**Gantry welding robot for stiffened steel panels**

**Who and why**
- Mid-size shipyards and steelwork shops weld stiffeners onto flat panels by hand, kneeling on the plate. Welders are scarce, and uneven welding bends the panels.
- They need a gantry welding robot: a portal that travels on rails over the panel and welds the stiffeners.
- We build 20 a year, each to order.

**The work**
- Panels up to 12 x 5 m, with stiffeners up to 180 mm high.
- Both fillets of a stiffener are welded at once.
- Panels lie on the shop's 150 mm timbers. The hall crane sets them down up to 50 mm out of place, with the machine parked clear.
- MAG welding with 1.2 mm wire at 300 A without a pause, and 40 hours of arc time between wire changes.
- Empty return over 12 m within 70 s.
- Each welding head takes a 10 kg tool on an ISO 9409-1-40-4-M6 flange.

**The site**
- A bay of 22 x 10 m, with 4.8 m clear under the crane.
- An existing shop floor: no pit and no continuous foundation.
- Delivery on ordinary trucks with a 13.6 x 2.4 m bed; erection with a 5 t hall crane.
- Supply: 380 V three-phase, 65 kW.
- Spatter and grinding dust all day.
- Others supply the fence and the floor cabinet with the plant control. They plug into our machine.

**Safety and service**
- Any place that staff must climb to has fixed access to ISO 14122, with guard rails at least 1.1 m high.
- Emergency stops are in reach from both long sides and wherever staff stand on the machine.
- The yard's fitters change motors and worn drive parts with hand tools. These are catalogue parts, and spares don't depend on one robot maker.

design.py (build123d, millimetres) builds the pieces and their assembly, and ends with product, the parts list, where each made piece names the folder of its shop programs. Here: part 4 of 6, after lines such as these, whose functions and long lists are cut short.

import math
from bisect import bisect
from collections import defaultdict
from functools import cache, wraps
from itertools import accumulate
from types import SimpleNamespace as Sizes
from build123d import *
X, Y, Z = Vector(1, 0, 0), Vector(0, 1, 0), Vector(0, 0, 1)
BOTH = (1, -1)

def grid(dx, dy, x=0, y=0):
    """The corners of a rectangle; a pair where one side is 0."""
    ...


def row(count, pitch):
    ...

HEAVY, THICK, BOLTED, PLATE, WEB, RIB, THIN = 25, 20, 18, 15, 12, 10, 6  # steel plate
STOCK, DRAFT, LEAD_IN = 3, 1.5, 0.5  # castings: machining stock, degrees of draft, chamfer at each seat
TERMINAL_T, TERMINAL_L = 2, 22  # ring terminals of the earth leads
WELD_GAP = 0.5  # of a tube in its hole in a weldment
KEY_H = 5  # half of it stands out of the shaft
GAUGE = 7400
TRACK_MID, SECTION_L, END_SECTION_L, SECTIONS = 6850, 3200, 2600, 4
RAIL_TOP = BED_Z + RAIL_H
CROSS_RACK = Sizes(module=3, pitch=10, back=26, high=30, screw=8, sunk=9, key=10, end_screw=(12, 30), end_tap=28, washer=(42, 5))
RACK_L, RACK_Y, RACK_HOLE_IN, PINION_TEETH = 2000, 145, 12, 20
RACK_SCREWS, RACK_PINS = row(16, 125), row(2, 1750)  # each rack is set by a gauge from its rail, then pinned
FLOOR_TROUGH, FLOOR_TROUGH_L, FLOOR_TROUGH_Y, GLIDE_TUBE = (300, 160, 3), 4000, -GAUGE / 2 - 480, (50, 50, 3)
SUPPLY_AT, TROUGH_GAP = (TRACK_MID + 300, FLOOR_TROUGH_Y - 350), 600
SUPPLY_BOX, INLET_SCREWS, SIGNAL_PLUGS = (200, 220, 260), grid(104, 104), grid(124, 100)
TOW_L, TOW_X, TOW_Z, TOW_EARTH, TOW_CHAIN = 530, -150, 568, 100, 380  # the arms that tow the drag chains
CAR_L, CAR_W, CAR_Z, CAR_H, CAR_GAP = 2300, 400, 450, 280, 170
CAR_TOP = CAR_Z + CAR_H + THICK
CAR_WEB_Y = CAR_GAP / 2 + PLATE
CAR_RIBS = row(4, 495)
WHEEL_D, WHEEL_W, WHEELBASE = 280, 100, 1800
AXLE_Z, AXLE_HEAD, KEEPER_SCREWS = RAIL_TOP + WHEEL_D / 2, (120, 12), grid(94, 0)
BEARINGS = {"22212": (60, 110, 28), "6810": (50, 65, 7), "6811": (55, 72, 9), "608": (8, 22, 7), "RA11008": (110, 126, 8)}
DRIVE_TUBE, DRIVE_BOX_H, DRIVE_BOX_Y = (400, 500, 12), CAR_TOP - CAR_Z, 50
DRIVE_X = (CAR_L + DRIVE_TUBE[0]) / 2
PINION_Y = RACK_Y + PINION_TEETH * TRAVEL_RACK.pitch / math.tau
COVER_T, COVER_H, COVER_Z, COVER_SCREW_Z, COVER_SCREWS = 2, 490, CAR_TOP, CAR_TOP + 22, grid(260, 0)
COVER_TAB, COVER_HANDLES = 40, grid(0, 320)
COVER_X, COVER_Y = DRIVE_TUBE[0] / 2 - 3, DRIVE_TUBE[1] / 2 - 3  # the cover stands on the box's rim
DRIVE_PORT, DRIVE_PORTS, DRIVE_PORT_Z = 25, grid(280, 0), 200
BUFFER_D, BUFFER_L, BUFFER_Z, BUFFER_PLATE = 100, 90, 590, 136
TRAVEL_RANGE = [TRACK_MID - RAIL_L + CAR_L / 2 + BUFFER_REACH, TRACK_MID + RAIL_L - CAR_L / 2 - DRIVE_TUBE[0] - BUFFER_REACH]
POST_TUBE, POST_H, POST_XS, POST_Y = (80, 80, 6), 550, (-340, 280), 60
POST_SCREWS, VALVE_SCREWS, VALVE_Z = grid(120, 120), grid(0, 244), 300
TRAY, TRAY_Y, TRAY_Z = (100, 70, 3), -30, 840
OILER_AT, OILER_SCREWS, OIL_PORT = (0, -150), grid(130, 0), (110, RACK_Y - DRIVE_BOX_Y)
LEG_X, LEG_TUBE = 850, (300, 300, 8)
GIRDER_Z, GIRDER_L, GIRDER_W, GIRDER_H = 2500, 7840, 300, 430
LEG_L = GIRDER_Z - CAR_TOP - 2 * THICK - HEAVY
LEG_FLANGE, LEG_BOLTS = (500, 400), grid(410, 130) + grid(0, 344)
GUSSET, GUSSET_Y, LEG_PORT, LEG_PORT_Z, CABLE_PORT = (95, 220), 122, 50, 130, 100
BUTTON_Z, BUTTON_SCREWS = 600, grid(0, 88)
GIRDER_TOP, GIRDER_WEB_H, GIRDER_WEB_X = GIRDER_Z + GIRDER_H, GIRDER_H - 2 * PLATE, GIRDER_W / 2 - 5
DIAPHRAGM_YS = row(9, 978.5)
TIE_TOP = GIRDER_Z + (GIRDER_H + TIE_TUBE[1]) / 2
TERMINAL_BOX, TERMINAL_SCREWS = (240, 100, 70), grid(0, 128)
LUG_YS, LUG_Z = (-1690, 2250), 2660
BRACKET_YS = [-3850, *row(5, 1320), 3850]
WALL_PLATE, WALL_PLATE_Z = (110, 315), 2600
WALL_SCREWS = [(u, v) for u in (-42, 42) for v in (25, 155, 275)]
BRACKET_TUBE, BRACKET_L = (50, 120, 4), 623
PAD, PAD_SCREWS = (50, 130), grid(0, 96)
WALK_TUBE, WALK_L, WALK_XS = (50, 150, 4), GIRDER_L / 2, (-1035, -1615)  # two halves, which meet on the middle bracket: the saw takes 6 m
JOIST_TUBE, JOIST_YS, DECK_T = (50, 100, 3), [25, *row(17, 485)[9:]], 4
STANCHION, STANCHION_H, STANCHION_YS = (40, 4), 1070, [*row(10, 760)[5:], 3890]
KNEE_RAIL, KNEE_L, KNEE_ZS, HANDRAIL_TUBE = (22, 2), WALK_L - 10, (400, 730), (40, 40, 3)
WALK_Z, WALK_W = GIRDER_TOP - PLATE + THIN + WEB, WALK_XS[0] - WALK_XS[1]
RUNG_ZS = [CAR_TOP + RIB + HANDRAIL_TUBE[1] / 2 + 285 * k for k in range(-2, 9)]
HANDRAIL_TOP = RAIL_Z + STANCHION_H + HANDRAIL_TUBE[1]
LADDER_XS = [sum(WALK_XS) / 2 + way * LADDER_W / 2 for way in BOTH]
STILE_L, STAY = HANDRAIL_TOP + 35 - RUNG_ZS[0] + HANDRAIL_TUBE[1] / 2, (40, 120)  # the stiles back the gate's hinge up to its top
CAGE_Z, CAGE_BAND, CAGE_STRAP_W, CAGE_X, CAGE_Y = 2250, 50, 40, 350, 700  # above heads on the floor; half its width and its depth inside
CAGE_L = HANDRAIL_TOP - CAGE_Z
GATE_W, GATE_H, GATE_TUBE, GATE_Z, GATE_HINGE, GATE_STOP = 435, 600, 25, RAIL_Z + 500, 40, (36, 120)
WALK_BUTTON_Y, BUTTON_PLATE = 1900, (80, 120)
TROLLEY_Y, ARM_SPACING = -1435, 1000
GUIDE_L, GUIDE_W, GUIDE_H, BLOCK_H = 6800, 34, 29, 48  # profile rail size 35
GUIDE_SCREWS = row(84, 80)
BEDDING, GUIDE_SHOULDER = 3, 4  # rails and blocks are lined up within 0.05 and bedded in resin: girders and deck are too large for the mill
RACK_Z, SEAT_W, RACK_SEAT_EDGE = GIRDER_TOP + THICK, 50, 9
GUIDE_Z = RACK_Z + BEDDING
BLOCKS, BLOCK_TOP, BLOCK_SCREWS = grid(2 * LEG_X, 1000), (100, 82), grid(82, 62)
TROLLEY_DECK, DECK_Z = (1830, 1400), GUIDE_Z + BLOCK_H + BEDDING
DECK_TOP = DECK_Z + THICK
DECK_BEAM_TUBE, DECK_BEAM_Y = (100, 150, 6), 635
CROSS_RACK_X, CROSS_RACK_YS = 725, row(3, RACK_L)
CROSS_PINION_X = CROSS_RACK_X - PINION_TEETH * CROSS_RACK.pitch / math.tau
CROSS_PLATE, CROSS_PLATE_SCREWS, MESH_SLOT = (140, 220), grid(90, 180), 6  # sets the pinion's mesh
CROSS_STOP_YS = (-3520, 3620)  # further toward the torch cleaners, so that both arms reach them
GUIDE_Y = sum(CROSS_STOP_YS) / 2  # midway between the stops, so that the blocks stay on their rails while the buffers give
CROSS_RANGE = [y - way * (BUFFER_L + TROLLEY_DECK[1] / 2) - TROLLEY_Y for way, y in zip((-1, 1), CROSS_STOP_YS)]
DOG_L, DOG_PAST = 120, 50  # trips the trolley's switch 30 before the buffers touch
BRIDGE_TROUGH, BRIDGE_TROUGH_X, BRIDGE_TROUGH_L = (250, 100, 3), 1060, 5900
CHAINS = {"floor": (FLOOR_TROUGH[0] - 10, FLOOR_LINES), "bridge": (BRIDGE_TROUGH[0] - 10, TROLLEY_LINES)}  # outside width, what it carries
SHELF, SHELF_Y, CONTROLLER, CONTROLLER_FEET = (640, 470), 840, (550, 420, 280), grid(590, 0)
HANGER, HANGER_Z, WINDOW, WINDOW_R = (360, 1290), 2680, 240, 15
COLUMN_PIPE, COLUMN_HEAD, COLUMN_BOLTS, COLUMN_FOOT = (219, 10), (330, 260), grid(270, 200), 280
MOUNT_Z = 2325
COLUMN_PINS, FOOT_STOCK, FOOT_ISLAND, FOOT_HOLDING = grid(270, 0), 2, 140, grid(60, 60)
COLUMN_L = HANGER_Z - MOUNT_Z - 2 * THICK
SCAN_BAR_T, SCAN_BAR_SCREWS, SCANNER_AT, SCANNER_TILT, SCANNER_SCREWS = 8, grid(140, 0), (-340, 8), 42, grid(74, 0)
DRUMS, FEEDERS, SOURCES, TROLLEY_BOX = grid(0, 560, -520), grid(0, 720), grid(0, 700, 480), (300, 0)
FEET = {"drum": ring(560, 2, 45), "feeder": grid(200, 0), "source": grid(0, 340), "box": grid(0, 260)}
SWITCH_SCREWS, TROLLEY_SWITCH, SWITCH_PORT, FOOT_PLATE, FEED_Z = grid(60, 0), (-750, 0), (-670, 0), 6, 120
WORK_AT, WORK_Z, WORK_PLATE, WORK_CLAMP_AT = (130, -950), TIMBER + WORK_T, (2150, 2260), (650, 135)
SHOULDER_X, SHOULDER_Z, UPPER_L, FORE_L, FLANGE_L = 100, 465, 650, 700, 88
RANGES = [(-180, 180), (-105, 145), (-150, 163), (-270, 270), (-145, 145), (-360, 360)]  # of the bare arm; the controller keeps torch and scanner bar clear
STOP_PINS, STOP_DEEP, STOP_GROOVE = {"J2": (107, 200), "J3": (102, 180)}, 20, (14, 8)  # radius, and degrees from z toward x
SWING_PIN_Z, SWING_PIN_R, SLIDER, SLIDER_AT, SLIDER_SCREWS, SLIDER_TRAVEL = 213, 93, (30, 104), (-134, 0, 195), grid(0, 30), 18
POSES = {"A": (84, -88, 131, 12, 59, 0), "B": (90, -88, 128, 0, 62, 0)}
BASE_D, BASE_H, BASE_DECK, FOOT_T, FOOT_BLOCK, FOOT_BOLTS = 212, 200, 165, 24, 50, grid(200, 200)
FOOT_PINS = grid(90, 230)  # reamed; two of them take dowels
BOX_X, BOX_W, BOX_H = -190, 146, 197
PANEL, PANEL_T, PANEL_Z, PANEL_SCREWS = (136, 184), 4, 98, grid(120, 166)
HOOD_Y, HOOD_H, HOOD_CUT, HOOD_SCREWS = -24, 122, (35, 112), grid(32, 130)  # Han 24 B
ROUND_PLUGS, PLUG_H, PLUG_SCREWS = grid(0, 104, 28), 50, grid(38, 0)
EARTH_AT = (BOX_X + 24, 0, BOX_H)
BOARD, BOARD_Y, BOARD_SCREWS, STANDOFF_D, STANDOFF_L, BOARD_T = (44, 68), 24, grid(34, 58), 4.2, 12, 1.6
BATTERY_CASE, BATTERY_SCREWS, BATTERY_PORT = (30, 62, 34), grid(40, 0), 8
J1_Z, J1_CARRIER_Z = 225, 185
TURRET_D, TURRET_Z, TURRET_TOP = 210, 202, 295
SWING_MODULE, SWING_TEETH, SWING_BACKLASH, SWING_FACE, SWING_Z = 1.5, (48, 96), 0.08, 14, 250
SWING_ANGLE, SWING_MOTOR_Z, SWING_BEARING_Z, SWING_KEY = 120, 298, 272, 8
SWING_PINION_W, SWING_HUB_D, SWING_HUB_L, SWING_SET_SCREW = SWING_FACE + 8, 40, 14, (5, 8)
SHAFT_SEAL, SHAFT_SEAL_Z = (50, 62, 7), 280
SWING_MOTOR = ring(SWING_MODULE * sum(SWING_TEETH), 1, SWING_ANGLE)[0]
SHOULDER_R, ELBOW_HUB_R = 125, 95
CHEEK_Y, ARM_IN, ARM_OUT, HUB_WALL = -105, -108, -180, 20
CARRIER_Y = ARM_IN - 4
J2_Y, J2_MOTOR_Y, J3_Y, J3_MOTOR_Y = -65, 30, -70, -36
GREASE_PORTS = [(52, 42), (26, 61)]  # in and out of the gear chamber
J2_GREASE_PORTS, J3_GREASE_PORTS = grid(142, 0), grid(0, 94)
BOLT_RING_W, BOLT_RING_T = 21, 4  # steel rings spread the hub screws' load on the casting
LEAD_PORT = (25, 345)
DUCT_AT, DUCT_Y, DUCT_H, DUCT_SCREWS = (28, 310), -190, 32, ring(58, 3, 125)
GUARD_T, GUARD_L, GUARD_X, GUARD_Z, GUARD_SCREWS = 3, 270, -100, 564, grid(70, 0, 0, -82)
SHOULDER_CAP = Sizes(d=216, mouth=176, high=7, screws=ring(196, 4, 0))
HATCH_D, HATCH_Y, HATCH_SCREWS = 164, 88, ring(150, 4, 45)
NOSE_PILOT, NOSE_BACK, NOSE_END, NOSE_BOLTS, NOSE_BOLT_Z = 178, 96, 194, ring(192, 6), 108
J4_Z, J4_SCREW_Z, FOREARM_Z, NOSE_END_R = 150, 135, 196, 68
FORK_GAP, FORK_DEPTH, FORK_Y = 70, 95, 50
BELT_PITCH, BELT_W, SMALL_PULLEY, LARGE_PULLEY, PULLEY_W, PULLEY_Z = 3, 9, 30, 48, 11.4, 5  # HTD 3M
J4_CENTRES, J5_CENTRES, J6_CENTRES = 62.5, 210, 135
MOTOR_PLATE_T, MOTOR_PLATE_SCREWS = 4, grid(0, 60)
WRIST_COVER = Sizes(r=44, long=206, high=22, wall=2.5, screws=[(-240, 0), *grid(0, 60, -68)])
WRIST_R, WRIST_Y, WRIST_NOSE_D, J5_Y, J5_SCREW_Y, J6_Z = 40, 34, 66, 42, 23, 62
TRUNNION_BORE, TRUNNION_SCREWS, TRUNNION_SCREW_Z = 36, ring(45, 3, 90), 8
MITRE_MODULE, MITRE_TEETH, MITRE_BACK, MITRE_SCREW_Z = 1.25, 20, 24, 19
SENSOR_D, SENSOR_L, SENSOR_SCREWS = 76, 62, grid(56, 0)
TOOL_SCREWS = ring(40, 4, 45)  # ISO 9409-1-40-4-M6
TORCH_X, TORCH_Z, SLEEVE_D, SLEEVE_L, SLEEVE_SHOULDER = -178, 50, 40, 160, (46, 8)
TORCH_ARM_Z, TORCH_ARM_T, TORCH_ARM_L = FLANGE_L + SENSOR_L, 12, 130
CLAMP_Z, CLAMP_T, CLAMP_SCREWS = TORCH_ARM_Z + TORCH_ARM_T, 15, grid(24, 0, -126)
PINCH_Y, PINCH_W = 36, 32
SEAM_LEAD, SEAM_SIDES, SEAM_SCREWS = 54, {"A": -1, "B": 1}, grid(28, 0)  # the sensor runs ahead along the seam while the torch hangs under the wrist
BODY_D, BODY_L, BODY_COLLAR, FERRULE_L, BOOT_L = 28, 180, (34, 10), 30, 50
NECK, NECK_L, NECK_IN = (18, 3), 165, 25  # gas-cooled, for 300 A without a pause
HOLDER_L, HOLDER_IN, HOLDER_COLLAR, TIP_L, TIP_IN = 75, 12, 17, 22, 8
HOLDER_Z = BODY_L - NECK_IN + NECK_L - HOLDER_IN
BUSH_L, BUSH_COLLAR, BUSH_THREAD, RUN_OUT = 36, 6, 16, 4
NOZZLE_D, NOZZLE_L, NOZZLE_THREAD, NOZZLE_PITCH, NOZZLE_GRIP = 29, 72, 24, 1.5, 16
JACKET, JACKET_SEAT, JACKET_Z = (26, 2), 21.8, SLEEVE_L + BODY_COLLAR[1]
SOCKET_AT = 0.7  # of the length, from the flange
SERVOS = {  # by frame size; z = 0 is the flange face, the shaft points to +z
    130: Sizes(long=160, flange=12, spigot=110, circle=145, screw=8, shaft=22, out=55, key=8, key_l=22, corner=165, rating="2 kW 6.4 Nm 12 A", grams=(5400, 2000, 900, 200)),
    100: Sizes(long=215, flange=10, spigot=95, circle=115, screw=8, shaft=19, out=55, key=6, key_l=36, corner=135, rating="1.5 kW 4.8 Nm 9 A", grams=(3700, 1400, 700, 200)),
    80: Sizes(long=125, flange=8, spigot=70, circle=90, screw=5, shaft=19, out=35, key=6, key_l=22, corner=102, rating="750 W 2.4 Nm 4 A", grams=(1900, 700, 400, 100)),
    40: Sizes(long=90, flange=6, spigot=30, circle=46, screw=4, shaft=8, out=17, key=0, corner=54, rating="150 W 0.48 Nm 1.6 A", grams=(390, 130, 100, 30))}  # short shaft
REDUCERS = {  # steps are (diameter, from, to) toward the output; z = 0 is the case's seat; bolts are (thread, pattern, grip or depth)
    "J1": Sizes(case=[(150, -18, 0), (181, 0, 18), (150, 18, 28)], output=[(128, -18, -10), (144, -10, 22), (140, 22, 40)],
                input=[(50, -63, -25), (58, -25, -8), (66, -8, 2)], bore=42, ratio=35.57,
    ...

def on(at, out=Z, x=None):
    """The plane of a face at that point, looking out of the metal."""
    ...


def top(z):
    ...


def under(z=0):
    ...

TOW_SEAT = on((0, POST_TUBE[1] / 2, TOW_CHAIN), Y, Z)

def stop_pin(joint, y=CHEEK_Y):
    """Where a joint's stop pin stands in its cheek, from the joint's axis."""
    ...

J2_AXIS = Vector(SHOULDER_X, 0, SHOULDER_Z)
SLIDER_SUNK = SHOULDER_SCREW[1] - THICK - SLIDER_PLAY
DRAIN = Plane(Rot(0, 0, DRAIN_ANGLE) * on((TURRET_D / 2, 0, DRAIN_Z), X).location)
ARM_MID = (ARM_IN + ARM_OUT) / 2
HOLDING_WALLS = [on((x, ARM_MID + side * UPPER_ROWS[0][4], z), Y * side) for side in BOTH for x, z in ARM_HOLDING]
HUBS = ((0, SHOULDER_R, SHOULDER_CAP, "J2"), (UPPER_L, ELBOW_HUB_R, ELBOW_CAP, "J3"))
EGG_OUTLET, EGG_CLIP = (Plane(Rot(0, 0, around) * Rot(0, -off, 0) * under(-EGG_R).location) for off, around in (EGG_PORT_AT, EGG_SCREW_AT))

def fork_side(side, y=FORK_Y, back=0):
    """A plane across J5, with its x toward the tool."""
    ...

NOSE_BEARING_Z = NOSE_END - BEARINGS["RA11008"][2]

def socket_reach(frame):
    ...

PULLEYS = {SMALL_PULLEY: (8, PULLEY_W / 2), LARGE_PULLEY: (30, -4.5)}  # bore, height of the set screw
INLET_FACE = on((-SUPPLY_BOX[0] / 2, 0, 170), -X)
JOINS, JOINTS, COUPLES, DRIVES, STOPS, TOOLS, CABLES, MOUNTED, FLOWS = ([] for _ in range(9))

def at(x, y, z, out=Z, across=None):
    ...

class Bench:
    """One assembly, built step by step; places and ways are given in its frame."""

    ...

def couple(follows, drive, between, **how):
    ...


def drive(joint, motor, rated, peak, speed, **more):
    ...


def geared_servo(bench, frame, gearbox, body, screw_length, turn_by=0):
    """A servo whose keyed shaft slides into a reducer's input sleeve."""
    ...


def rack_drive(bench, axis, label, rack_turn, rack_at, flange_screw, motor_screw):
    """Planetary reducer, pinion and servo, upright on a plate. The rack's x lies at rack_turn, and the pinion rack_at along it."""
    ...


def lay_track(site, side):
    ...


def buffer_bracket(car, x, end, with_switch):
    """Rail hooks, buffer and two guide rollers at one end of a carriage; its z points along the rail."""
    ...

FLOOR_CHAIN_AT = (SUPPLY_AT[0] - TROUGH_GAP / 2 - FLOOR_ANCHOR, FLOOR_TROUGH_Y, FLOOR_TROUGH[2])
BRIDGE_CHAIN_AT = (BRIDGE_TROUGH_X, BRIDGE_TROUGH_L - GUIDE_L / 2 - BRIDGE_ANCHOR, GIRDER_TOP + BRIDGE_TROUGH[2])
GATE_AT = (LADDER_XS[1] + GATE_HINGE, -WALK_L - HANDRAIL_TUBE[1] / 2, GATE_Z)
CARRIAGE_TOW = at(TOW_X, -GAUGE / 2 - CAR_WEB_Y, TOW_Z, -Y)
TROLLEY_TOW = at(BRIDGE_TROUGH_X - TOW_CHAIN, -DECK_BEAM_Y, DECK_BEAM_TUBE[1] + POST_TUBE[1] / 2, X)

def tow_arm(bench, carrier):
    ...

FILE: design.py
def end_carriage(site, side, laid):
    label = "far" if side > 0 else "near"
    car = site.aside(Pos(0, side * GAUGE / 2, 0), "portal")
    deck = car.put("Carriage top", Pos(0, 0, CAR_Z + CAR_H))
    webs = [car.put("Carriage web", at(0, way * CAR_GAP / 2, CAR_Z, Y * way, X * -way), -Z, weld=deck) for way in BOTH]
    for way, web in zip(BOTH, webs):
        car.put("Carriage rib", [at(x - way * RIB / 2, way * CAR_WEB_Y, CAR_Z, X * way, Y * way) for x in CAR_RIBS], Y * way, 120, weld=web)
    ends = [car.put("Carriage end", at(way * (CAR_L / 2 - PLATE), 0, CAR_Z, X * way, Y * way), X * way, weld=webs[0] + webs[1]) for way in BOTH]
    box = car.moved(Pos(DRIVE_X, side * DRIVE_BOX_Y, CAR_Z) * Rot(0, 0, 90 - 90 * side))
    walls = box.put("Drive box", way=X * side, weld=ends[0])
    box.put("Drive floor", Pos(0, 0, -THICK), -Z, weld=walls)
    box.put("Cover tab", [at(x, way * (COVER_Y - COVER_T / 2), DRIVE_BOX_H, Y * -way, X * way) for way in BOTH for x, _ in COVER_SCREWS], weld=walls)
    for end, x in zip(("front", "rear"), row(2, WHEELBASE)):
        body, width = f"{label} {end} wheel", BEARINGS["22212"][2]
        hub = car.moved(at(x, 0, AXLE_Z, Y * -side))
        wheelset = hub.aside(body=body)
        wheel = wheelset.put("Wheel", Pos(0, 0, -WHEEL_W / 2))
        rings = [wheelset.bearing("22212", Pos(0, 0, z), way, "portal", body, housing=wheel)[0] for way, z in ((-Z, -WHEEL_W / 2), (Z, WHEEL_W / 2 - width))]
        car.fit(wheelset, -Z, 300)
        car.put("Axle spacer", [at(x, way * WHEEL_W / 2, AXLE_Z, Y * way) for way in BOTH], -Z, 220)
        hub.put("Axle", Pos(0, 0, -CAR_WEB_Y), -Z, 320, press=rings)
        hub.screws(10, 25, under(-CAR_WEB_Y - AXLE_HEAD[1]), KEEPER_SCREWS)
        hub.hinge(body, "portal")
        couple(body, "travel", [wheel[0], laid.rail], friction=True)
    site.fit(car)
    car, box = car.into(site), box.into(site)
    for end, x, stop, reach in zip((-1, 1), (-CAR_L / 2, DRIVE_X + DRIVE_TUBE[0] / 2), laid.stops, TRAVEL_RANGE):
        STOPS.append({"joint": "travel", "at": reach, "between": [buffer_bracket(car, x, end, side < 0), stop]})
    motor, pinion, per_mm, motor_seat = rack_drive(car.moved(Pos(DRIVE_X, side * PINION_Y, CAR_Z)), "travel", label, 90 - 90 * side, side * (DRIVE_X - TRACK_MID), 30, 25)
    couple(f"{label} pinion", "travel", [pinion, laid.rack], ratio=side * per_mm, unit=True)
    box.put(f"Grommet {DRIVE_PORT}", [at(x, DRIVE_TUBE[1] / 2, DRIVE_PORT_Z, Y) for x, _ in DRIVE_PORTS], Y, press=walls)
    box.put("Oiler", Pos(*OILER_AT), travel=400)
    box.screws(8, 20, on((*OILER_AT, FOOT_PLATE)), OILER_SCREWS)
    cover = box.aside(Pos(0, 0, COVER_Z - CAR_Z))
    halves = cover.put("Drive cover")
    halves += cover.put("Drive cover", Rot(0, 0, 180), Y, weld=halves)
    lid = cover.put("Drive lid", Pos(0, 0, COVER_H), weld=halves)
    cover.put("Cover handle", [Pos(x, y, COVER_H + COVER_T) * Rot(0, 0, 180 * (y < 0)) for x, y in COVER_HANDLES], weld=lid)
    box.fit(cover)
    for way in BOTH:
        box.screws(6, 12, on((0, way * (COVER_Y + COVER_T / 2), COVER_SCREW_Z - CAR_Z), Y * way), COVER_SCREWS)
    for x in row(2, 2 * LEG_X):
        stand_leg(car.moved(Pos(x, 0, CAR_TOP) * Rot(0, 0, 90 - 90 * side)))
    return motor, motor_seat


def stand_leg(car):
    leg = car.aside()
    tube = leg.put("Leg", Pos(0, 0, THICK))
    for end in (leg, leg.moved(under(LEG_L + 2 * THICK).location)):
        flange = end.put("Leg flange", way=-Z, weld=tube)
        for way in BOTH:
            places = [at(way * LEG_TUBE[0] / 2, y + way * WEB / 2, THICK, Y * -way, X * way) for y in row(2, 2 * GUSSET_Y)]
            end.put("Leg gusset", places, X * way, 120, weld=tube + flange)
    for way in BOTH:
        leg.put(f"Grommet {LEG_PORT}", at(way * LEG_TUBE[0] / 2, 0, THICK + LEG_PORT_Z, X * way), X * way, press=tube)
    car.fit(leg)
    car.screws(20, 40, top(THICK), LEG_BOLTS, singly=True)
    pad = car.moved(at(0, LEG_TUBE[1] / 2, THICK + BUTTON_Z, Y))
    pad.put("Stop button")
    pad.screws(5, 12, top(FOOT_PLATE), BUTTON_SCREWS)


def torch_cleaners(car):
    for x in POST_XS:
        stand = car.aside(Pos(x, POST_Y, CAR_TOP))
        post = stand.put("Post", Pos(0, 0, PLATE))
        stand.put("Post plate", way=-Z, weld=post)
        stand.put("Post plate", Pos(0, 0, PLATE + POST_H), weld=post)
        stand.put("Torch cleaner", Pos(0, 0, 2 * PLATE + POST_H))
        stand.screws(10, 30, under(PLATE + POST_H), POST_SCREWS)
        car.fit(stand)
        stand = stand.into(car)
        stand.screws(10, 30, top(PLATE), POST_SCREWS)
        pad = stand.moved(at(0, -POST_TUBE[1] / 2, PLATE + VALVE_Z, -Y))
        pad.put("Valve box")
        pad.screws(6, 12, top(FOOT_PLATE), VALVE_SCREWS)
    car.put("Leg tray", at(LEG_TUBE[0] / 2 + GUSSET[0] - LEG_X, TRAY_Y, TRAY_Z, X), -Y, 300, weld=["Post-1", "Post-2"])


def bridge(portal):
    frame, low = portal.aside(), GIRDER_Z + PLATE
    inner_webs, tops, seats = [], {}, {}
    for side in BOTH:
        girder = frame.moved(Pos(side * LEG_X, 0, 0))
        bottom = girder.put("Girder flange", Pos(0, 0, GIRDER_Z))
        girder.put("Girder pad", [Pos(0, y, GIRDER_Z - HEAVY) for y in row(2, GAUGE)], -Z, weld=bottom)
        girder.put("Diaphragm", [at(0, y + RIB / 2, low, -Y) for y in DIAPHRAGM_YS], weld=bottom)
        webs = {way: girder.put("Bracket web" if side == way == -1 else "Girder web", at(way * (GIRDER_WEB_X - WEB), 0, low, X * way, Y * way), X * way, weld=bottom) for way in BOTH}
        tops[side] = girder.put("Girder flange", Pos(0, 0, GIRDER_TOP - PLATE), weld=webs[1] + webs[-1])
        girder.put("Lashing lug", [at(side * GIRDER_WEB_X, y + side * WEB / 2, LUG_Z, Y * -side, X * side) for y in LUG_YS], X * side, weld=webs[side])
        seats[side * LEG_X] = [girder.put("Guide seat", at(0, GUIDE_Y, GIRDER_TOP, Z, Y * way), weld=tops[side])[0] for way in BOTH]
        girder.put("Buffer plate", [at(0, y, GIRDER_TOP + BUFFER_PLATE / 2, Y * way) for way, y in zip((-1, 1), CROSS_STOP_YS)], weld=tops[side])
        inner_webs += webs[-side]
    for way in BOTH:
        frame.put("End tie", at(GIRDER_WEB_X - LEG_X, way * GAUGE / 2, GIRDER_Z + GIRDER_H / 2, X), Y * way, 400, weld=inner_webs)
    rack_screw_x = CROSS_RACK_X + CROSS_RACK.back - RACK_HOLE_IN
    rack_seat = frame.put("Rack seat", at(rack_screw_x, 0, GIRDER_TOP, Z, Y), weld=tops[1])
    frame.put("Bridge trough", at(BRIDGE_TROUGH_X, BRIDGE_TROUGH_L - GUIDE_L / 2, GIRDER_TOP, -Y), weld=tops[1])
    frame.put("Switch dog", [Pos(TROLLEY_SWITCH[0], TROLLEY_Y + reach + way * DOG_PAST, GIRDER_TOP) for way, reach in zip((-1, 1), CROSS_RANGE)], weld=tops[-1])
    portal.fit(frame)
    portal.screws(20, 40, under(GIRDER_Z - HEAVY - THICK), [(x + u, y + v) for x, y in grid(2 * LEG_X, GAUGE) for u, v in LEG_BOLTS])
    for side in BOTH:
        portal.put(f"Grommet {CABLE_PORT}", [Pos(side * LEG_X, y, GIRDER_TOP) for y in row(2, GAUGE)], press=tops[side])
    portal.put("Terminal box", [Pos(0, y, TIE_TOP) for y in row(2, GAUGE)])
    portal.screws(6, 12, top(TIE_TOP + FOOT_PLATE), [(u, y + v) for y in row(2, GAUGE) for u, v in TERMINAL_SCREWS])
    for x in row(2, 2 * LEG_X):
        guide = portal.moved(at(x, GUIDE_Y, GUIDE_Z, Z, Y))
        block_ys = [TROLLEY_Y + y - GUIDE_Y for u, y in BLOCKS if u == x]
        blocks = guide.step([guide.copy("Guide rail"), *(guide.copy("Guide block", Pos(y, 0, 0), "trolley") for y in block_ys)], Z, 150)[1:]
        guide.pour("Guide bed", Pos(0, 0, -BEDDING), seats[x])
        for covered in (False, True):
            guide.screws(8, 35, top(GUIDE_H - 12), [(y, 0) for y in GUIDE_SCREWS if covered == any(abs(y - v) < 80 for v in block_ys)])
        guide.steps[-1]["aside"] = dict.fromkeys(blocks, guide.way(X * 200))
    racks = [portal.put("Cross rack", at(CROSS_RACK_X, y, RACK_Z, Z, Y))[0] for y in CROSS_RACK_YS]
    portal.screws(8, 35, top(RACK_Z + CROSS_RACK.high - CROSS_RACK.sunk), [(rack_screw_x, y + u) for y in CROSS_RACK_YS for u in RACK_SCREWS])
    portal.dowels("rack", top(RACK_Z), [(rack_screw_x, y + u) for y in CROSS_RACK_YS for u in RACK_PINS], rack_seat)
    portal.chain_end("bridge", on(BRIDGE_CHAIN_AT), 10)
    for way, y, reach in zip((-1, 1), CROSS_STOP_YS, CROSS_RANGE):
        buffers = portal.put("Buffer", [at(x, y, GIRDER_TOP + BUFFER_PLATE / 2, Y * -way) for x in row(2, 2 * LEG_X)], Y * -way, 20)
        STOPS.append({"joint": "cross", "at": reach, "between": ["Trolley deck-1", buffers[0]]})
    return racks[0]


def walkway(portal):
    wall_x, arm_top = -LEG_X - GIRDER_WEB_X, GIRDER_TOP - PLATE
    for y in BRACKET_YS:
        bracket, wall = portal.aside(Pos(0, y, 0)), on((wall_x, 0, WALL_PLATE_Z), -X, -Y)
        plate = bracket.put("Wall plate", wall.location)
        arm = bracket.put("Bracket arm", at(wall_x - BOLTED, 0, arm_top - BRACKET_TUBE[1] / 2, -X, -Y), -X, weld=plate)
        bracket.put("Bracket brace", at(wall_x - BOLTED, -THICK / 2, arm_top - BRACKET_TUBE[1], Y, -X), Y, 80, weld=plate + arm)
        bracket.put("Bracket cap", at(wall_x - BOLTED - BRACKET_L, 0, arm_top, -X, -Y), -X, weld=arm)
        bracket.put("Bracket pad", [Pos(x, 0, arm_top) for x in WALK_XS], weld=arm)
        portal.fit(bracket, -X)
        for column_of in (WALL_SCREWS[:3], WALL_SCREWS[3:]):
            bracket.into(portal).screws(12, 30, wall.offset(BOLTED), column_of, brought=Vector(-400, 0, -400))
    for side in BOTH:
        walk, outward = portal.aside(Pos(0, 0, WALK_Z)), (Y * side, X * -side)
        beams = walk.put("Walkway beam", [at(x, 0, WALK_TUBE[1] / 2, *outward) for x in WALK_XS])
        for x, beam in zip(WALK_XS, beams):
            walk.put("Walkway foot", [Pos(x + u, y + v, -WEB) for y in BRACKET_YS for u, v in PAD_SCREWS if side * (y + v) > 0], -Z, weld=[beam])
        walk.put("Joist", [at(WALK_XS[1] + WALK_TUBE[0] / 2, side * y, WALK_TUBE[1] - JOIST_TUBE[1] / 2, X) for y in JOIST_YS], travel=120, weld=beams)
        deck = walk.put("Walkway deck", at(sum(WALK_XS) / 2, 0, WALK_TUBE[1] + DECK_T * (side < 0), Z * side), weld=beams)
        end_y, rail_z, corners, handrails, knee_rails = side * STANCHION_YS[-1], STANCHION_H + HANDRAIL_TUBE[1] / 2, [], [], []
        for x, inward in zip(WALK_XS, (-1, 1)):
            rail = walk.moved(Pos(x, 0, WALK_TUBE[1]))
            posts = rail.put("Stanchion", [Pos(0, side * y, 0) for y in STANCHION_YS], weld=[beams[inward > 0]])
            rail.put("Toe board", at(inward * (STANCHION[0] / 2 + 0.5), side * WALK_L / 2, DECK_T, X * inward, Y * inward), travel=1100, weld=deck)
            for z in (hole - WELD_GAP / 2 for hole in KNEE_ZS):
                knee_rails.append((rail, z, rail.put("Knee rail", at(0, 0, z, *outward), Y * side, WALK_L, weld=posts)))
            handrails += rail.put("Handrail", at(0, 0, rail_z, *outward), weld=posts)
            corners += posts[-1:]
        if side > 0:
            rail.put("End rail", [at(STANCHION[0] / 2, end_y, z, X) for z in KNEE_ZS], Y, 100, weld=corners)
            rail.put("End handrail", at(HANDRAIL_TUBE[0] / 2, end_y, rail_z, X), weld=handrails)
        pad = walk.moved(Pos(WALK_XS[0], side * WALK_BUTTON_Y, HANDRAIL_TOP - WALK_Z))
        pad.put("Button plate", weld=handrails[:1])
        for rail, z, tube in knee_rails:  # the rubber goes in once the frame is welded
            rail.put("Tube plug", at(0, side * KNEE_L, z, *outward), Y * side, press=tube)
        pad.put("Stop button", Pos(0, 0, RIB))
        pad.screws(5, 12, top(RIB + FOOT_PLATE), BUTTON_SCREWS)
        portal.fit(walk, travel=1300)
    portal.screws(8, 16, under(arm_top), [(x + u, y + v) for x in WALK_XS for y in BRACKET_YS for u, v in PAD_SCREWS], singly=True, brought=Vector(-150, 0, -500))
    ladder, half = portal.moved(Pos(0, -WALK_L - HANDRAIL_TUBE[1] / 2, 0)), HANDRAIL_TUBE[0] / 2
    # The ladder is welded on at the site, and its seams are touched up.
    stiles = [ladder.put("Ladder stile", Pos(x + way * half, 0, RUNG_ZS[0] - half), -Y, weld=[beam])[0] for x, way, beam in zip(LADDER_XS, BOTH, beams)]
    rungs = ladder.put("Rung", [at(LADDER_XS[1], 0, z, X) for z in RUNG_ZS], -Y, weld=stiles)
    ladder.put("Ladder stay", Pos((STAY[0] - CAR_L) / 2, STAY[1] / 2 - half, CAR_TOP), -Y, 150, weld=[rungs[2], "Carriage top-2"])
    JOINS.extend([stile, handrail, "weld"] for stile, handrail in zip(stiles, handrails))
    cage = ladder.moved(Pos(sum(WALK_XS) / 2, -half, 0))
    hoops = cage.put("Cage hoop", [Pos(0, 0, CAGE_Z + k * (CAGE_L - CAGE_BAND) / 2) for k in range(3)], -Y, 100, weld=stiles)
    for way in BOTH:
        cage.put("Cage strap", [at(way * CAGE_X, y, CAGE_Z, X * -way, Y * -way) for y in (-250, -495)], X * -way, weld=hoops)
    cage.put("Cage strap", [at(x, -CAGE_Y, CAGE_Z, Y, -X) for x in row(2, 290)], Y, weld=hoops)
    stop = ladder.put("Gate stop", at(LADDER_XS[0] - GATE_STOP[0] / 2, -GATE_TUBE / 2, GATE_Z + GATE_H / 2, -Y), -Y, weld=stiles[:1])
    gate = portal.moved(Pos(*GATE_AT))  # it opens onto the walkway only, and stops the machine when it does
    bar, leaf = gate.step([gate.copy("Gate hinge"), gate.copy("Gate leaf", body="gate")], Z, 800)
    JOINS.append([bar, stiles[1], "weld"])
    wide_open = round(90 + math.degrees(math.asin((GATE_AT[0] - WALK_XS[1] - (GATE_TUBE + HANDRAIL_TUBE[0]) / 2) / GATE_W)), 2)
    gate.hinge("gate", "portal", range=[0, wide_open], holds_by=[bar, leaf])
    STOPS.extend({"joint": "gate", "at": angle, "between": [leaf, other]} for angle, other in ((0, stop[0]), (wide_open, handrails[1])))


def trolley(site, rack):
    car, low = site.aside(Pos(0, TROLLEY_Y, 0), "trolley"), HANGER_Z + THICK
    deck = car.put("Trolley deck", Pos(0, 0, DECK_Z))
    beams = car.put("Deck beam", [at(20 - TROLLEY_DECK[0] / 2, y, DECK_TOP + DECK_BEAM_TUBE[1] / 2, X) for y in row(2, 2 * DECK_BEAM_Y)], weld=deck)
    tow_arm(car.moved(Pos(0, 0, DECK_TOP) * TROLLEY_TOW), beams[0])
    for y, beam in zip(row(2, 2 * SHELF_Y), beams):
        car.put("Controller shelf", Pos(0, y, DECK_TOP + DECK_BEAM_TUBE[1]), weld=[beam])
    walls = car.put("Hanger side", [at(way * (HANGER[0] / 2 - RIB), 0, low, X * way, Y * way) for way in BOTH], -Z, weld=deck)
    walls += car.put("Hanger end", [at(0, way * (HANGER[1] / 2 - RIB), low, Y * way, X * -way) for way in BOTH], -Z, 320, weld=deck)
    floor = car.put("Hanger floor", Pos(0, 0, HANGER_Z), -Z, weld=walls)
    car.put("Edge guard", Pos(0, 0, HANGER_Z), -Z, glue=floor)
    pad = car.moved(at(*TROLLEY_SWITCH, DECK_Z, -Z))
    pad.put("Limit switch")
    pad.screws(5, 12, top(FOOT_PLATE), SWITCH_SCREWS)
    site.fit(car, Z, 450)
    car = car.into(site).moved(Pos(0, 0, DECK_TOP))
    for x, y in BLOCKS:
        car.pour("Block bed", Pos(x, y, -THICK - BEDDING), deck)
    car.screws(10, 35, Plane.XY, [(x + u, y + v) for x, y in BLOCKS for u, v in BLOCK_SCREWS])
    car.moved(TROLLEY_TOW).chain_end("bridge", TOW_SEAT, 12)
    car.put("Cross plate", Pos(CROSS_PINION_X, 0, 0))
    car.screws(10, 30, on((CROSS_PINION_X, 0, PLATE)), CROSS_PLATE_SCREWS)
    motor, pinion, per_mm, motor_seat = rack_drive(car.moved(Pos(CROSS_PINION_X, 0, PLATE)), "cross", "cross", 90, TROLLEY_Y, 25, 20)
    couple("cross pinion", "cross", [pinion, rack], ratio=per_mm, unit=True)
    drive("cross", motor, 2700, 8000, 250)
    for name, kind, places in (("Wire drum", "drum", DRUMS), ("Wire feeder", "feeder", FEEDERS), ("Power source", "source", SOURCES), ("Trolley box", "box", [TROLLEY_BOX])):
        car.put(name, [Pos(x, y) * Rot(0, 0, 180 * (y < 0)) for x, y in places])
        car.screws(8, 20, top(FOOT_PLATE), [(x + u, y + v) for x, y in places for u, v in FEET[kind]])
    for y in row(2, 2 * SHELF_Y):
        shelf = car.moved(Pos(0, y, DECK_BEAM_TUBE[1] + RIB))
        shelf.put("Arm controller")
        shelf.screws(8, 16, top(FOOT_PLATE), CONTROLLER_FEET)
    return car, motor_seat


def column(mount):
    """The hanging column; its frame has z up and x toward the other arm."""
    post = mount.aside()
    foot = post.put("Column foot")
    pipe = post.put("Column", Pos(0, 0, THICK), weld=foot)
    post.put("Column gusset", [Rot(0, 0, angle) * at(COLUMN_PIPE[0] / 2, RIB / 2, THICK, -Y) for angle in (45, 135, 225, 315)], travel=340, weld=foot + pipe)
    head = on((0, 0, THICK + COLUMN_L), Z, Y)
    plate = post.put("Column head", head.location, weld=pipe)
    post.dowels("column", head.offset(THICK), COLUMN_PINS, plate)
    post.dowels("foot", under(), FOOT_PINS[::3], foot)
    mount.fit(post, -Z)
    mount.screws(16, 40, on(head.origin, -Z, Y), COLUMN_BOLTS, singly=True, brought=Z * -175)
    bar = mount.moved(at(COLUMN_FOOT / 2, 0, THICK / 2, X))
    bar.put("Scanner bar")
    bar.screws(8, 20, top(SCAN_BAR_T), SCAN_BAR_SCREWS)
    pad = bar.moved(Pos(*SCANNER_AT, SCAN_BAR_T) * Rot(0, 0, SCANNER_TILT))
    pad.put("Scanner")
    pad.screws(5, 12, top(FOOT_PLATE), SCANNER_SCREWS)
    return pad


def wheel_on_flat(bench, name, bore, screw_z, way=Z):
    """A pulley or mitre gear, with its set screw on the shaft's flat."""
    wheel = bench.put(name, way=way, travel=30)
    bench.put("Set screw", at(bore / 2 + 5.5, 0, screw_z, X), X, 14)
    return wheel[0]


def belt_stage(face, rotor, driven_body, driven, teeth, centres, belt, from_behind=False, socket_turn=0):
    """A wrist servo on its slotted plate, belted to a pulley. The face's x runs from the driven pulley to the motor."""
    group = face.aside(Pos(centres, 0, 0))
    group.put("Motor plate")
    case = group.moved(Rot(0, 0, socket_turn))
    motor = case.servo(40, rotor, -socket_turn, 30)
    group.servo_screws(40, 10)
    pulley = wheel_on_flat(group.moved(Pos(0, 0, PULLEY_Z), rotor), f"Pulley {SMALL_PULLEY}", *PULLEYS[SMALL_PULLEY])
    face.fit(group, -Z if from_behind else Z, 110)
    group.into(face).screws(4, 12, under() if from_behind else top(MOTOR_PLATE_T), MOTOR_PLATE_SCREWS)
    face.steps.append({"put": [loop := face.copy(belt, Pos(0, 0, PULLEY_Z))], "in_place": "wound"})  # endless, and slipped over the pulleys
    couple(rotor, driven_body, [pulley, driven], belt=loop)
    return motor, case


def build_forearm(tag, elbow, fore, wrist, q):
    """Forearm with wrist, their drives, and the elbow's nose with the J4 drive."""
    fore = fore.aside()
    wrist, elbow = wrist.into(fore), elbow.into(fore)
    casting = fore.put("Forearm")
    knuckle = fore.moved(body=wrist.body).put("Wrist", Pos(0, 0, FORE_L) * Rot(0, q[4], 0), Z, 130)
    wrist.diamond_pin("J5", on((0, WRIST_Y - 3, 0), Y), knuckle)
    seat5 = fore.moved(at(0, J5_Y, FORE_L, -Y))
    bend = seat5.reducer("J5", wrist.body, f"{tag} J5 input", -q[4], 0, -Z, 40)
    seat5.screws(3, 14, under(-8), REDUCERS["J5"].case_bolts[1])
    wrist.screws(4, 14, on((0, J5_SCREW_Y, 0), -Y), REDUCERS["J5"].output_bolts[1])
    couple(f"{tag} J5 input", f"{tag} J5", [bend[2], bend[1]], ratio=-REDUCERS["J5"].ratio, unit=True)

    head = wrist.aside(Pos(0, 0, J6_Z))
    roll = head.reducer("J6", f"{tag} flange", f"{tag} J6 input", q[5])
    driven_mitre = wheel_on_flat(head.moved(Pos(0, 0, -J6_Z), f"{tag} J6 input"), "Mitre gear", 8, MITRE_SCREW_Z, -Z)
    wrist.fit(head, Z, 70)
    wrist.screws(3, 16, top(J6_Z + 10), REDUCERS["J6"].case_bolts[1])
    couple(f"{tag} J6 input", f"{tag} J6", [roll[2], roll[1]], ratio=REDUCERS["J6"].ratio, unit=True)

    shaft_body = f"{tag} cross shaft"
    cartridge = wrist.aside(at(0, 0, 0, -Y))
    turning = cartridge.moved(Rot(0, 0, 180 / MITRE_TEETH), shaft_body)
    trunnion = cartridge.put("Trunnion", Pos(0, 0, WRIST_Y))
    width, bonded = BEARINGS["608"][2], ("press", "glue")
    rings = cartridge.bearing("608", Pos(0, 0, WRIST_Y - 6), -Z, shaft_body, wrist.body, housing=trunnion, joins=bonded)[:1]
    turning.put("Bearing spacer", Pos(0, 0, WRIST_Y - 6 + width))
    rings += cartridge.bearing("608", Pos(0, 0, FORK_Y - width), Z, shaft_body, wrist.body, housing=trunnion, joins=bonded)[:1]
    turning.put("Cross shaft", way=-Z, press=rings)
    mitre = wheel_on_flat(turning, "Mitre gear", 8, MITRE_SCREW_Z, -Z)
    cartridge.hinge(shaft_body, wrist.body)
    wrist.fit(cartridge, -Y, 70)
    cartridge, turning = cartridge.into(fore), turning.into(fore)
    cartridge.screws(3, 14, top(WRIST_Y + TRUNNION_SCREW_Z), TRUNNION_SCREWS)
    cartridge.bearing("6811", Pos(0, 0, FORK_Y - BEARINGS["6811"][2]), Z, wrist.body, fore.body, trunnion, casting, bonded)
    couple(shaft_body, f"{tag} J6 input", [mitre, driven_mitre], ratio=-1)

    small = (f"Pulley {SMALL_PULLEY}", *PULLEYS[SMALL_PULLEY])
    pulley6 = wheel_on_flat(turning.moved(Pos(0, 0, FORK_Y + PULLEY_Z)), *small)
    pulley5 = wheel_on_flat(fore.moved(at(0, FORK_Y + PULLEY_Z, FORE_L, Y), f"{tag} J5 input"), *small)
    motor5, seat5 = belt_stage(fore.moved(at(0, FORK_Y, FORE_L, Y, -Z)), f"{tag} J5 rotor", f"{tag} J5 input", pulley5, SMALL_PULLEY, J5_CENTRES, "J5 belt", socket_turn=180)
    motor6, seat6 = belt_stage(fore.moved(at(0, -FORK_Y, FORE_L, -Y, -Z)), f"{tag} J6 rotor", shaft_body, pulley6, SMALL_PULLEY, J6_CENTRES, "J6 belt")
    for side in BOTH:
        cheek = fore.moved(fork_side(side).location)
        cheek.put("Wrist cover")
        cheek.screws(4, 10, top(4), WRIST_COVER.screws)

    seat4 = elbow.aside(Pos(0, 0, J4_Z))
    twist = seat4.reducer("J4", fore.body, f"{tag} J4 input", q[3])
    seat4.moved(body=fore.body).put("Wrist tube", travel=130, glue=twist[1:2])
    fore.fit(seat4, -Z, 30)
    fore.screws(5, 30, under(FOREARM_Z - 20), REDUCERS["J4"].output_bolts[1])
    support = elbow.bearing("RA11008", Pos(0, 0, NOSE_BEARING_Z), -Z, fore.body, elbow.body, twist[1:2], joins=("glue", "glue"))
    elbow.put("Elbow nose", way=-Z, travel=120, glue=support[1:])
    elbow.screws(5, 25, under(J4_SCREW_Z), REDUCERS["J4"].case_bolts[1])
    couple(f"{tag} J4 input", f"{tag} J4", [twist[2], twist[1]], ratio=REDUCERS["J4"].ratio, unit=True)
    face = elbow.moved(Pos(0, 0, NOSE_BACK - MOTOR_PLATE_T))
    pulley4 = wheel_on_flat(face.moved(Pos(0, 0, PULLEY_Z), f"{tag} J4 input"), f"Pulley {LARGE_PULLEY}", *PULLEYS[LARGE_PULLEY], -Z)
    motor4, seat4 = belt_stage(face, f"{tag} J4 rotor", f"{tag} J4 input", pulley4, LARGE_PULLEY, J4_CENTRES, "J4 belt", True)
    drive(f"{tag} J4", motor4, 25, 56, 365)
    drive(f"{tag} J5", motor5, 22, 43, 375)
    drive(f"{tag} J6", motor6, 7, 23, 600, **{"with": f"{tag} J5"})
    return fore, (seat4, seat5, seat6)


def build_base(tag, base):
    base = base.aside()
    casting = base.put("Base")
    base.put("Harness tube", way=-Z, travel=300, press=casting)
    back = on((BOX_X, 0, PANEL_Z), -X)
    panel = base.aside(back.location)
    sheet = panel.put("Connector panel")
    panel.put("Standoff", [at(BOARD_Y + u, v, PANEL_T, -Z) for u, v in BOARD_SCREWS], press=sheet)
    board = panel.moved(at(BOARD_Y, 0, PANEL_T - STANDOFF_L, -Z))
    board.put("Encoder board")
    board.screws(3, 8, top(BOARD_T), BOARD_SCREWS)
    panel.put("Hood", Pos(HOOD_Y, 0, PANEL_T))
    panel.screws(4, 10, on((HOOD_Y, 0, PANEL_T + FOOT_PLATE)), HOOD_SCREWS)
    panel.put("Round plug", [Pos(u, v, PANEL_T) for u, v in ROUND_PLUGS])
    panel.screws(4, 10, top(PANEL_T + FOOT_PLATE), [(x + u, y + v) for x, y in ROUND_PLUGS for u, v in PLUG_SCREWS])
    panel.put("Battery case", Pos(BOARD_Y, 0, PANEL_T))
    panel.screws(4, 10, on((BOARD_Y, 0, PANEL_T + FOOT_PLATE)), BATTERY_SCREWS)
    base.fit(panel, -X, 60)
    base.screws(5, 10, back.offset(PANEL_T), PANEL_SCREWS)
    base.earth(on(EARTH_AT, Z, -X))
    body, pad = f"{tag} swing stop", base.moved(Pos(*SLIDER_AT))  # it slides freely, and stays where the turret's pin leaves it
    slider = pad.moved(body=body).put("Swing stop")[0]
    guides = pad.put("Shoulder screw", [Pos(u, v, -SLIDER_SUNK) for u, v in SLIDER_SCREWS])
    JOINTS.append({"name": body, "type": "slide", "on": base.body, "moves": body, "at": pad.point(0, 0, THICK / 2), "axis": pad.way(Y), "range": row(2, 2 * SLIDER_TRAVEL)})
    STOPS.extend({"joint": body, "at": end, "between": [slider, guide]} for end, guide in zip(row(2, 2 * SLIDER_TRAVEL), guides))
    return base


def build_torch(flange, lead):
    """lead: the side, along y, on which the seam sensor runs ahead."""
    flange.put("Collision sensor", Pos(0, 0, FLANGE_L))
    flange.screws(6, 20, top(FLANGE_L + 12), TOOL_SCREWS)
    holder = flange.aside(Pos(0, 0, CLAMP_Z))
    clamp = holder.put("Torch clamp", under(CLAMP_T).location if lead > 0 else Location())
    holder.put("Seam sensor", Pos(TORCH_X, lead * SEAM_LEAD, CLAMP_T))
    holder.screws(5, 25, on((TORCH_X, lead * SEAM_LEAD, 0), -Z), SEAM_SCREWS)
    holder.put("Torch arm", Pos(0, 0, -TORCH_ARM_T), -Z)
    holder.screws(6, 25, under(-TORCH_ARM_T), CLAMP_SCREWS)
    flange.fit(holder, Z, 40)
    flange.screws(6, 25, top(CLAMP_Z), SENSOR_SCREWS)
    torch = flange.aside(Pos(TORCH_X, 0, TORCH_Z))
    body = torch.put("Torch body")
    neck = torch.put("Torch neck", Pos(0, 0, BODY_L - NECK_IN), solder=body)  # both ends are silver-brazed by flame
    end = torch.moved(Pos(0, 0, HOLDER_Z))
    end.put("Tip holder", solder=neck)
    end.put("Contact tip", Pos(0, 0, HOLDER_L))
    torch.put("Neck jacket", Pos(0, 0, JACKET_Z), travel=260)
    end.put("Nozzle bush", Pos(0, 0, HOLDER_COLLAR), travel=90)
    nozzle = end.moved(Pos(0, 0, HOLDER_COLLAR + BUSH_COLLAR))
    nozzle.put("Nozzle", travel=90)
    sleeve = torch.put("Torch sleeve", way=-Z, travel=180)
    torch.put("Cable boot", way=-Z, press=torch.put("Torch cable end", way=-Z, travel=400))
    flange.fit(torch, -Z, 310)
    flange.screws(6, 30, on((TORCH_X - PINCH_W / 2, -lead * PINCH_Y, CLAMP_Z + CLAMP_T / 2), -X), [(0, 0)])
    JOINS.append([clamp[0], sleeve[0], "clamp"])
    FLOWS.append({"of": "shielding gas", "bar": 0.5, "in": torch.point(0, 3.5, 4 - FERRULE_L), "out": nozzle.point(6.5, 0, NOZZLE_L - 2), "bore": 1.4})

def build_arm(tag, mount):
    q = POSES[tag]
    base = mount.aside(Rot(180, 0, 0))
    turret = base.moved(Rot(0, 0, q[0]), f"{tag} turret")
    upper = turret.moved(Pos(SHOULDER_X, 0, SHOULDER_Z) * Rot(0, q[1], 0), f"{tag} upper arm")
    elbow = upper.moved(Pos(0, 0, UPPER_L) * Rot(0, q[2], 0), f"{tag} elbow")
    fore = elbow.moved(Rot(0, 0, q[3]), f"{tag} forearm")
    wrist = fore.moved(Pos(0, 0, FORE_L) * Rot(0, q[4], 0), f"{tag} wrist")
    flange = wrist.moved(Rot(0, 0, q[5]), f"{tag} flange")
    links = (base, turret, upper, elbow, fore, wrist, flange)
    centres = ((0, 0, J1_Z), (0, J2_Y, 0), (0, J3_Y, 0), (0, 0, J4_Z), (0, 0, 0), (0, 0, J6_Z))
    for k, (axis, (low, high)) in enumerate(zip((Z, Y, Y, Z, Y, Z), RANGES)):
        links[k + 1].moved(Pos(*centres[k])).hinge(links[k + 1].body, links[k].body, f"{tag} J{k + 1}", axis, range=[low - q[k], high - q[k]])

    casting = turret.put("Turret")
    turret.o_ring("Reducer O-ring", under(J1_Z))
    turret.o_ring("Motor O-ring", on((*SWING_MOTOR, SWING_MOTOR_Z)))
    turret.put("Shaft seal", Pos(0, 0, SHAFT_SEAL_Z), -Z, 100, press=casting)
    gear_body, swing = f"{tag} J1 input", turret.aside()
    unit = swing.moved(under(J1_Z).location).reducer("J1", base.body, gear_body, q[0], -SWING_ANGLE)
    gear = swing.moved(body=gear_body).put("Swing gear", Pos(0, 0, SWING_Z) * Rot(0, 0, SWING_ANGLE), press=[unit[2]])
    swing.bearing("6810", Pos(0, 0, SWING_BEARING_Z), Z, gear_body, turret.body, [unit[2]], casting)
    turret.fit(swing, -Z, 100)
    turret.screws(8, 30, under(J1_Z - 18), REDUCERS["J1"].case_bolts[1])
    turret.put("Grease plug", [Pos(x, y, TURRET_TOP) for x, y in GREASE_PORTS], travel=20)  # set in thread sealant
    turret.screws(8, 16, DRAIN, [(0, 0)])
    turret.dowels("swing stop", on((TURRET_D / 2, 0, SWING_PIN_Z), X), [(0, 0)], casting, TURRET_D / 2 - SWING_PIN_R)
    base.fit(build_base(tag, base), -Z, 130)
    base.screws(8, 35, under(BASE_DECK), REDUCERS["J1"].output_bolts[1])
    mesh = -SWING_ANGLE - 180 / SWING_TEETH[0] - 90
    seat1 = turret.aside(at(*SWING_MOTOR, SWING_MOTOR_Z, -Z) * Rot(0, 0, 180))
    motor = seat1.servo(100, f"{tag} J1 rotor", mesh)
    shaft = seat1.moved(Pos(0, 0, SWING_MOTOR_Z - SWING_Z - (SWING_FACE + SWING_PINION_W) / 2) * Rot(0, 0, mesh), f"{tag} J1 rotor")
    pinion = shaft.put("Swing pinion")
    shaft.put("Pinion set screw", at((SERVOS[100].shaft + KEY_H) / 2 + SWING_SET_SCREW[1], 0, -SWING_HUB_L / 2, X), X, 14)
    turret.fit(seat1, Z, 80)
    seat1.into(turret).servo_screws(100, 20)
    couple(gear_body, f"{tag} J1", [unit[2], unit[1]], ratio=-REDUCERS["J1"].ratio, unit=True)
    couple(f"{tag} J1 rotor", gear_body, [pinion[0], gear[0]], ratio=-SWING_TEETH[1] / SWING_TEETH[0])
    drive(f"{tag} J1", motor, 265, 662, 225)

    shoulder = turret.moved(at(SHOULDER_X, J2_Y, SHOULDER_Z, -Y))
    shoulder.o_ring("Reducer O-ring", Plane.XY)
    shoulder.o_ring("J2 motor O-ring", under(J2_Y - J2_MOTOR_Y))
    shoulder.put("Grease plug", [at(u, v, J2_Y - J2_MOTOR_Y, -Z) for u, v in J2_GREASE_PORTS], -Z, 20)
    turret.dowels("stop", on(J2_AXIS + stop_pin("J2"), -Y), [(0, 0)], casting, STOP_DEEP)
    unit = shoulder.reducer("J2", upper.body, f"{tag} J2 rotor", -q[1], travel=130)
    shoulder.screws(8, 30, top(18), REDUCERS["J2"].case_bolts[1])
    motor, seat2 = geared_servo(shoulder.moved(Pos(0, 0, J2_Y - J2_MOTOR_Y)), 130, unit, f"{tag} J2 rotor", 25, -90)
    couple(f"{tag} J2 rotor", f"{tag} J2", [unit[2], unit[1]], ratio=-REDUCERS["J2"].ratio, unit=True)
    drive(f"{tag} J2", motor, 600, 1500, 200)
    turret.put(f"Grommet {DRIVE_PORT}", at(LEAD_PORT[0], J2_MOTOR_Y - 2, LEAD_PORT[1], Y), Y, 20, press=casting)
    turret.put("Motor guard", at(GUARD_X, J2_MOTOR_Y, GUARD_Z, X))
    turret.screws(6, 10, on((SHOULDER_X, J2_MOTOR_Y + GUARD_T, SHOULDER_Z), Y), GUARD_SCREWS)
    link = upper.aside()
    arm = link.put("Upper arm")
    for wall in HOLDING_WALLS:
        link.put("Grease plug", wall.location, wall.z_dir, 20)
    for z, _, _, joint in HUBS:
        link.o_ring(f"{joint} output O-ring", on((0, CARRIER_Y, z), Y))
        link.diamond_pin(joint, on((0, CARRIER_Y, z), Y), arm)
    upper.fit(link, -Y, 100)
    hub = upper.moved(at(0, ARM_IN - HUB_WALL, 0, -Y))
    hub.put("Shoulder ring", travel=70)
    hub.screws(10, 35, top(BOLT_RING_T), REDUCERS["J2"].output_bolts[1])
    upper.put("Eye bolt", at(-ELBOW_HUB_R, ARM_MID, UPPER_L, -X), -X)

    egg_group = elbow.aside()
    shell = egg_group.put("Elbow")
    egg_group.put("Elbow felt", at(0, CHEEK_Y, 0, -Y), -Y, glue=shell)
    egg_group.dowels("stop", on(stop_pin("J3"), -Y), [(0, 0)], shell, STOP_DEEP)
    egg_group.put("Blanking plug", EGG_OUTLET.offset(-0.3).location, EGG_OUTLET.z_dir, press=shell)
    egg_group.screws(6, 8, EGG_CLIP, [(0, 0)])
    cheek = egg_group.moved(at(0, J3_Y, 0, -Y))
    cheek.o_ring("J3 case O-ring", Plane.XY)
    cheek.o_ring("J3 motor O-ring", under(J3_Y - J3_MOTOR_Y))
    cheek.put("Grease plug", [at(u, v, J3_Y - J3_MOTOR_Y, -Z) for u, v in J3_GREASE_PORTS], -Z, 20)
    unit = cheek.reducer("J3", upper.body, f"{tag} J3 rotor", q[2])
    cheek.screws(5, 25, top(15), REDUCERS["J3"].case_bolts[1])
    motor, seat3 = geared_servo(cheek.moved(Pos(0, 0, J3_Y - J3_MOTOR_Y)), 80, unit, f"{tag} J3 rotor", 20, 180)
    couple(f"{tag} J3 rotor", f"{tag} J3", [unit[2], unit[1]], ratio=REDUCERS["J3"].ratio, unit=True)
    drive(f"{tag} J3", motor, 240, 612, 215)
    upper.fit(egg_group, Y, 60)
    hub = upper.moved(at(0, ARM_IN - HUB_WALL, UPPER_L, -Y))
    hub.put("Elbow ring", travel=70)
    hub.screws(8, 35, top(BOLT_RING_T), REDUCERS["J3"].output_bolts[1])
    forearm, wrist_seats = build_forearm(tag, elbow, fore, wrist, q)
    elbow.fit(forearm, Z, 110)
    elbow.screws(6, 18, top(NOSE_BOLT_Z), NOSE_BOLTS)
    elbow.put("Elbow hatch", way=Y)
    elbow.screws(4, 10, on((0, HATCH_Y + 4, 0), Y), HATCH_SCREWS)
    caps = []
    for name, (z, _, cap, _) in zip(("Shoulder cap", "Elbow cap"), HUBS):
        rim = upper.moved(at(0, ARM_OUT, z, -Y))
        caps += rim.put(name)
        rim.screws(4, 10, top(4), cap.screws)
    upper.put("Shoulder felt", at(0, ARM_OUT - SHOULDER_CAP.high, 0, -Y), -Y, glue=caps[:1])
    boss = turret.moved(at(DUCT_AT[0], DUCT_Y, DUCT_AT[1], -Y))
    boss.put("Harness duct")
    boss.screws(5, 12, top(4), DUCT_SCREWS)

    mount.fit(base, -Z)
    base.into(mount).put("Foot block", [Pos(x, y, FOOT_T + STOCK) for x, y in FOOT_BOLTS])
    base.into(mount).screws(16, 65, top(FOOT_T + STOCK + THICK), FOOT_BOLTS)
    build_torch(flange.into(mount), SEAM_SIDES[tag])
    TOOLS.append({"on": f"J6 reducer output-{len(TOOLS) + 1}", "at": flange.point(0, 0, FLANGE_L), "payload_kg": 10})
    return Sizes(links=links, motors=(seat1, seat2, seat3, *wrist_seats))


def build_site():
    site = Bench(Location(), "track")
    portal = site.moved(body="portal")
    JOINTS.append({"name": "travel", "type": "slide", "on": "track", "moves": "portal", "at": [0, GAUGE / 2, RAIL_TOP], "axis": [1, 0, 0], "range": TRAVEL_RANGE})
    JOINTS.append({"name": "cross", "type": "slide", "on": "portal", "moves": "trolley", "at": [LEG_X, TROLLEY_Y, GUIDE_Z + 20], "axis": [0, 1, 0], "range": CROSS_RANGE})
    tracks = [lay_track(site, side) for side in BOTH]
    troughs = [at(SUPPLY_AT[0] + way * (TROUGH_GAP / 2 + k * (FLOOR_TROUGH_L + 2)), FLOOR_TROUGH_Y, 0, X * way, Y * way) for way in BOTH for k in range(2)]
    channels = site.put("Floor trough", troughs)
    MOUNTED.extend(channels + site.put("Junction box", Pos(*SUPPLY_AT)))  # their floor plugs are left out
    for place, channel in zip(troughs[:2], channels):
        bars = grid(CHAINS["floor"][0] - GLIDE_TUBE[0], 0, 0, FLOOR_TROUGH[2] + GLIDE_TUBE[1] / 2)
        site.put("Glide bar", [place * Pos(*p) for p in bars], travel=200, weld=[channel])
    site.chain_end("floor", on(FLOOR_CHAIN_AT, Z, Y), 10)
    sockets = [("Mains inlet", INLET_FACE, 6, 12, INLET_SCREWS), ("Hood", top(SUPPLY_BOX[2]), 4, 10, HOOD_SCREWS),
               *(("Round plug", on((*p, SUPPLY_BOX[2])), 4, 10, PLUG_SCREWS) for p in SIGNAL_PLUGS)]
    for name, face, thread, length, screws in sockets:
        pad = site.moved(Pos(*SUPPLY_AT) * face.location)  # where the cabinets plug in
        pad.put(name)
        pad.screws(thread, length, top(FOOT_PLATE), screws)
    panel = site.put("Work panel", Pos(*WORK_AT))
    site.put("Work clamp", Pos(*WORK_CLAMP_AT, WORK_Z), magnet=panel)
    carriages = [end_carriage(site, side, laid) for side, laid in zip(BOTH, tracks)]
    drive("travel", carriages[0][0], 9000, 22000, 200)  # one side's figures; the other side's like drive runs in step with it
    tow_arm(portal.moved(CARRIAGE_TOW), "Carriage web-4")
    portal.chain_end("floor", on((TOW_X, FLOOR_TROUGH_Y, TOW_Z + POST_TUBE[1] / 2), Z, Y), 12)
    torch_cleaners(portal.moved(Pos(0, GAUGE / 2, 0)))
    rack = bridge(portal)
    walkway(portal)
    deck, cross_seat = trolley(site, rack)
    wire_floor(site, tracks)
    wire_portal(site, portal, deck, [seat_of for _, seat_of in carriages], cross_seat)
    for tag, side in (("A", -1), ("B", 1)):
        mount = site.moved(Pos(0, TROLLEY_Y + side * ARM_SPACING / 2, MOUNT_Z) * Rot(0, 0, -90 * side), "trolley")
        scanner = column(mount)
        wire_arm(tag, side, deck, scanner, build_arm(tag, mount))
    return site.steps


# ================================================================ cables
TORCH_LOOPS = {  # how each torch's cable hangs from the trolley's window
    "A": [(-50, -1450, 2700), (-80, -1460, 2250), (-60, -1530, 1950), (130, -1640, 1600), (150, -1790, 1280), (30, -1780, 1060), (-140, -1810, 930), (-230, -1910, 1010)],
    "B": [(-10, -1405, 2700), (-10, -1385, 2450), (-40, -1335, 2250), (-80, -1230, 1920), (-60, -1090, 1500), (-30, -1140, 1120), (20, -1220, 860), (120, -1180, 730), (170, -1060, 800), (150, -970, 960)]}
FEED_LOOPS = {  # and each arm's supply bundle
    "A": [(60, -1470, 2720), (130, -1540, 2570), (190, -1720, 2550), (190, -1970, 2500), (160, -2170, 2380), (90, -2330, 2250), (20, -2335, 2220)],
    "B": [(-70, -1380, 2700), (-140, -1400, 2400), (-180, -1370, 2250), (-190, -1280, 2330), (-190, -1160, 2450), (-180, -1000, 2525), (-150, -800, 2480), (-40, -570, 2420), (10, -470, 2290)]}
TORCH_TIES, TIE_D, TIE_W = {"A": (1, 3, 5), "B": (2, 3, 4, 5)}, 44, 14  # the points of each loop at which a strap binds hose and lead to it
AIR, EARTH = "#2f7fe0 plastic", "#d9dfa8 plastic"


def cable(d, points, finish="black rubber"):
    """A point without a direction takes the way from the one before it to the one after."""
    spots = [Vector(p[1]) for p in points]
    legs = [(b - a).normalized() for a, b in zip(spots, spots[1:])]
    ways = [Vector(p[2]) if len(p) > 2 else (legs[max(k - 1, 0)] + legs[min(k, len(legs) - 1)]).normalized() for k, p in enumerate(points)]
    CABLES.append({"d": d, "finish": finish, "through": [[p[0], p[1], [round(c, 4) for c in way]] for p, way in zip(points, ways)]})
    return CABLES[-1]["through"]


def beside(points, apart, angle):
    """A strand that runs beside a line of points with directions."""
    side, strand = Vector(0.3, 0.5, 0.8), []
    for body, spot, way in points:
        way = Vector(way)
        side = (side - way * side.dot(way)).normalized()
        shift = side * math.cos(math.radians(angle)) + way.cross(side) * math.sin(math.radians(angle))
        strand.append([body, [round(c, 2) for c in Vector(spot) + shift * apart], list(way)])
    return strand


def socket(motor, frame):
    return motor.via((socket_reach(frame), 0, -SOCKET_AT * SERVOS[frame].long, -X))


def terminal(bench, stud):
    return bench.moved(stud.location).via((TERMINAL_L, 0, 4, -X))
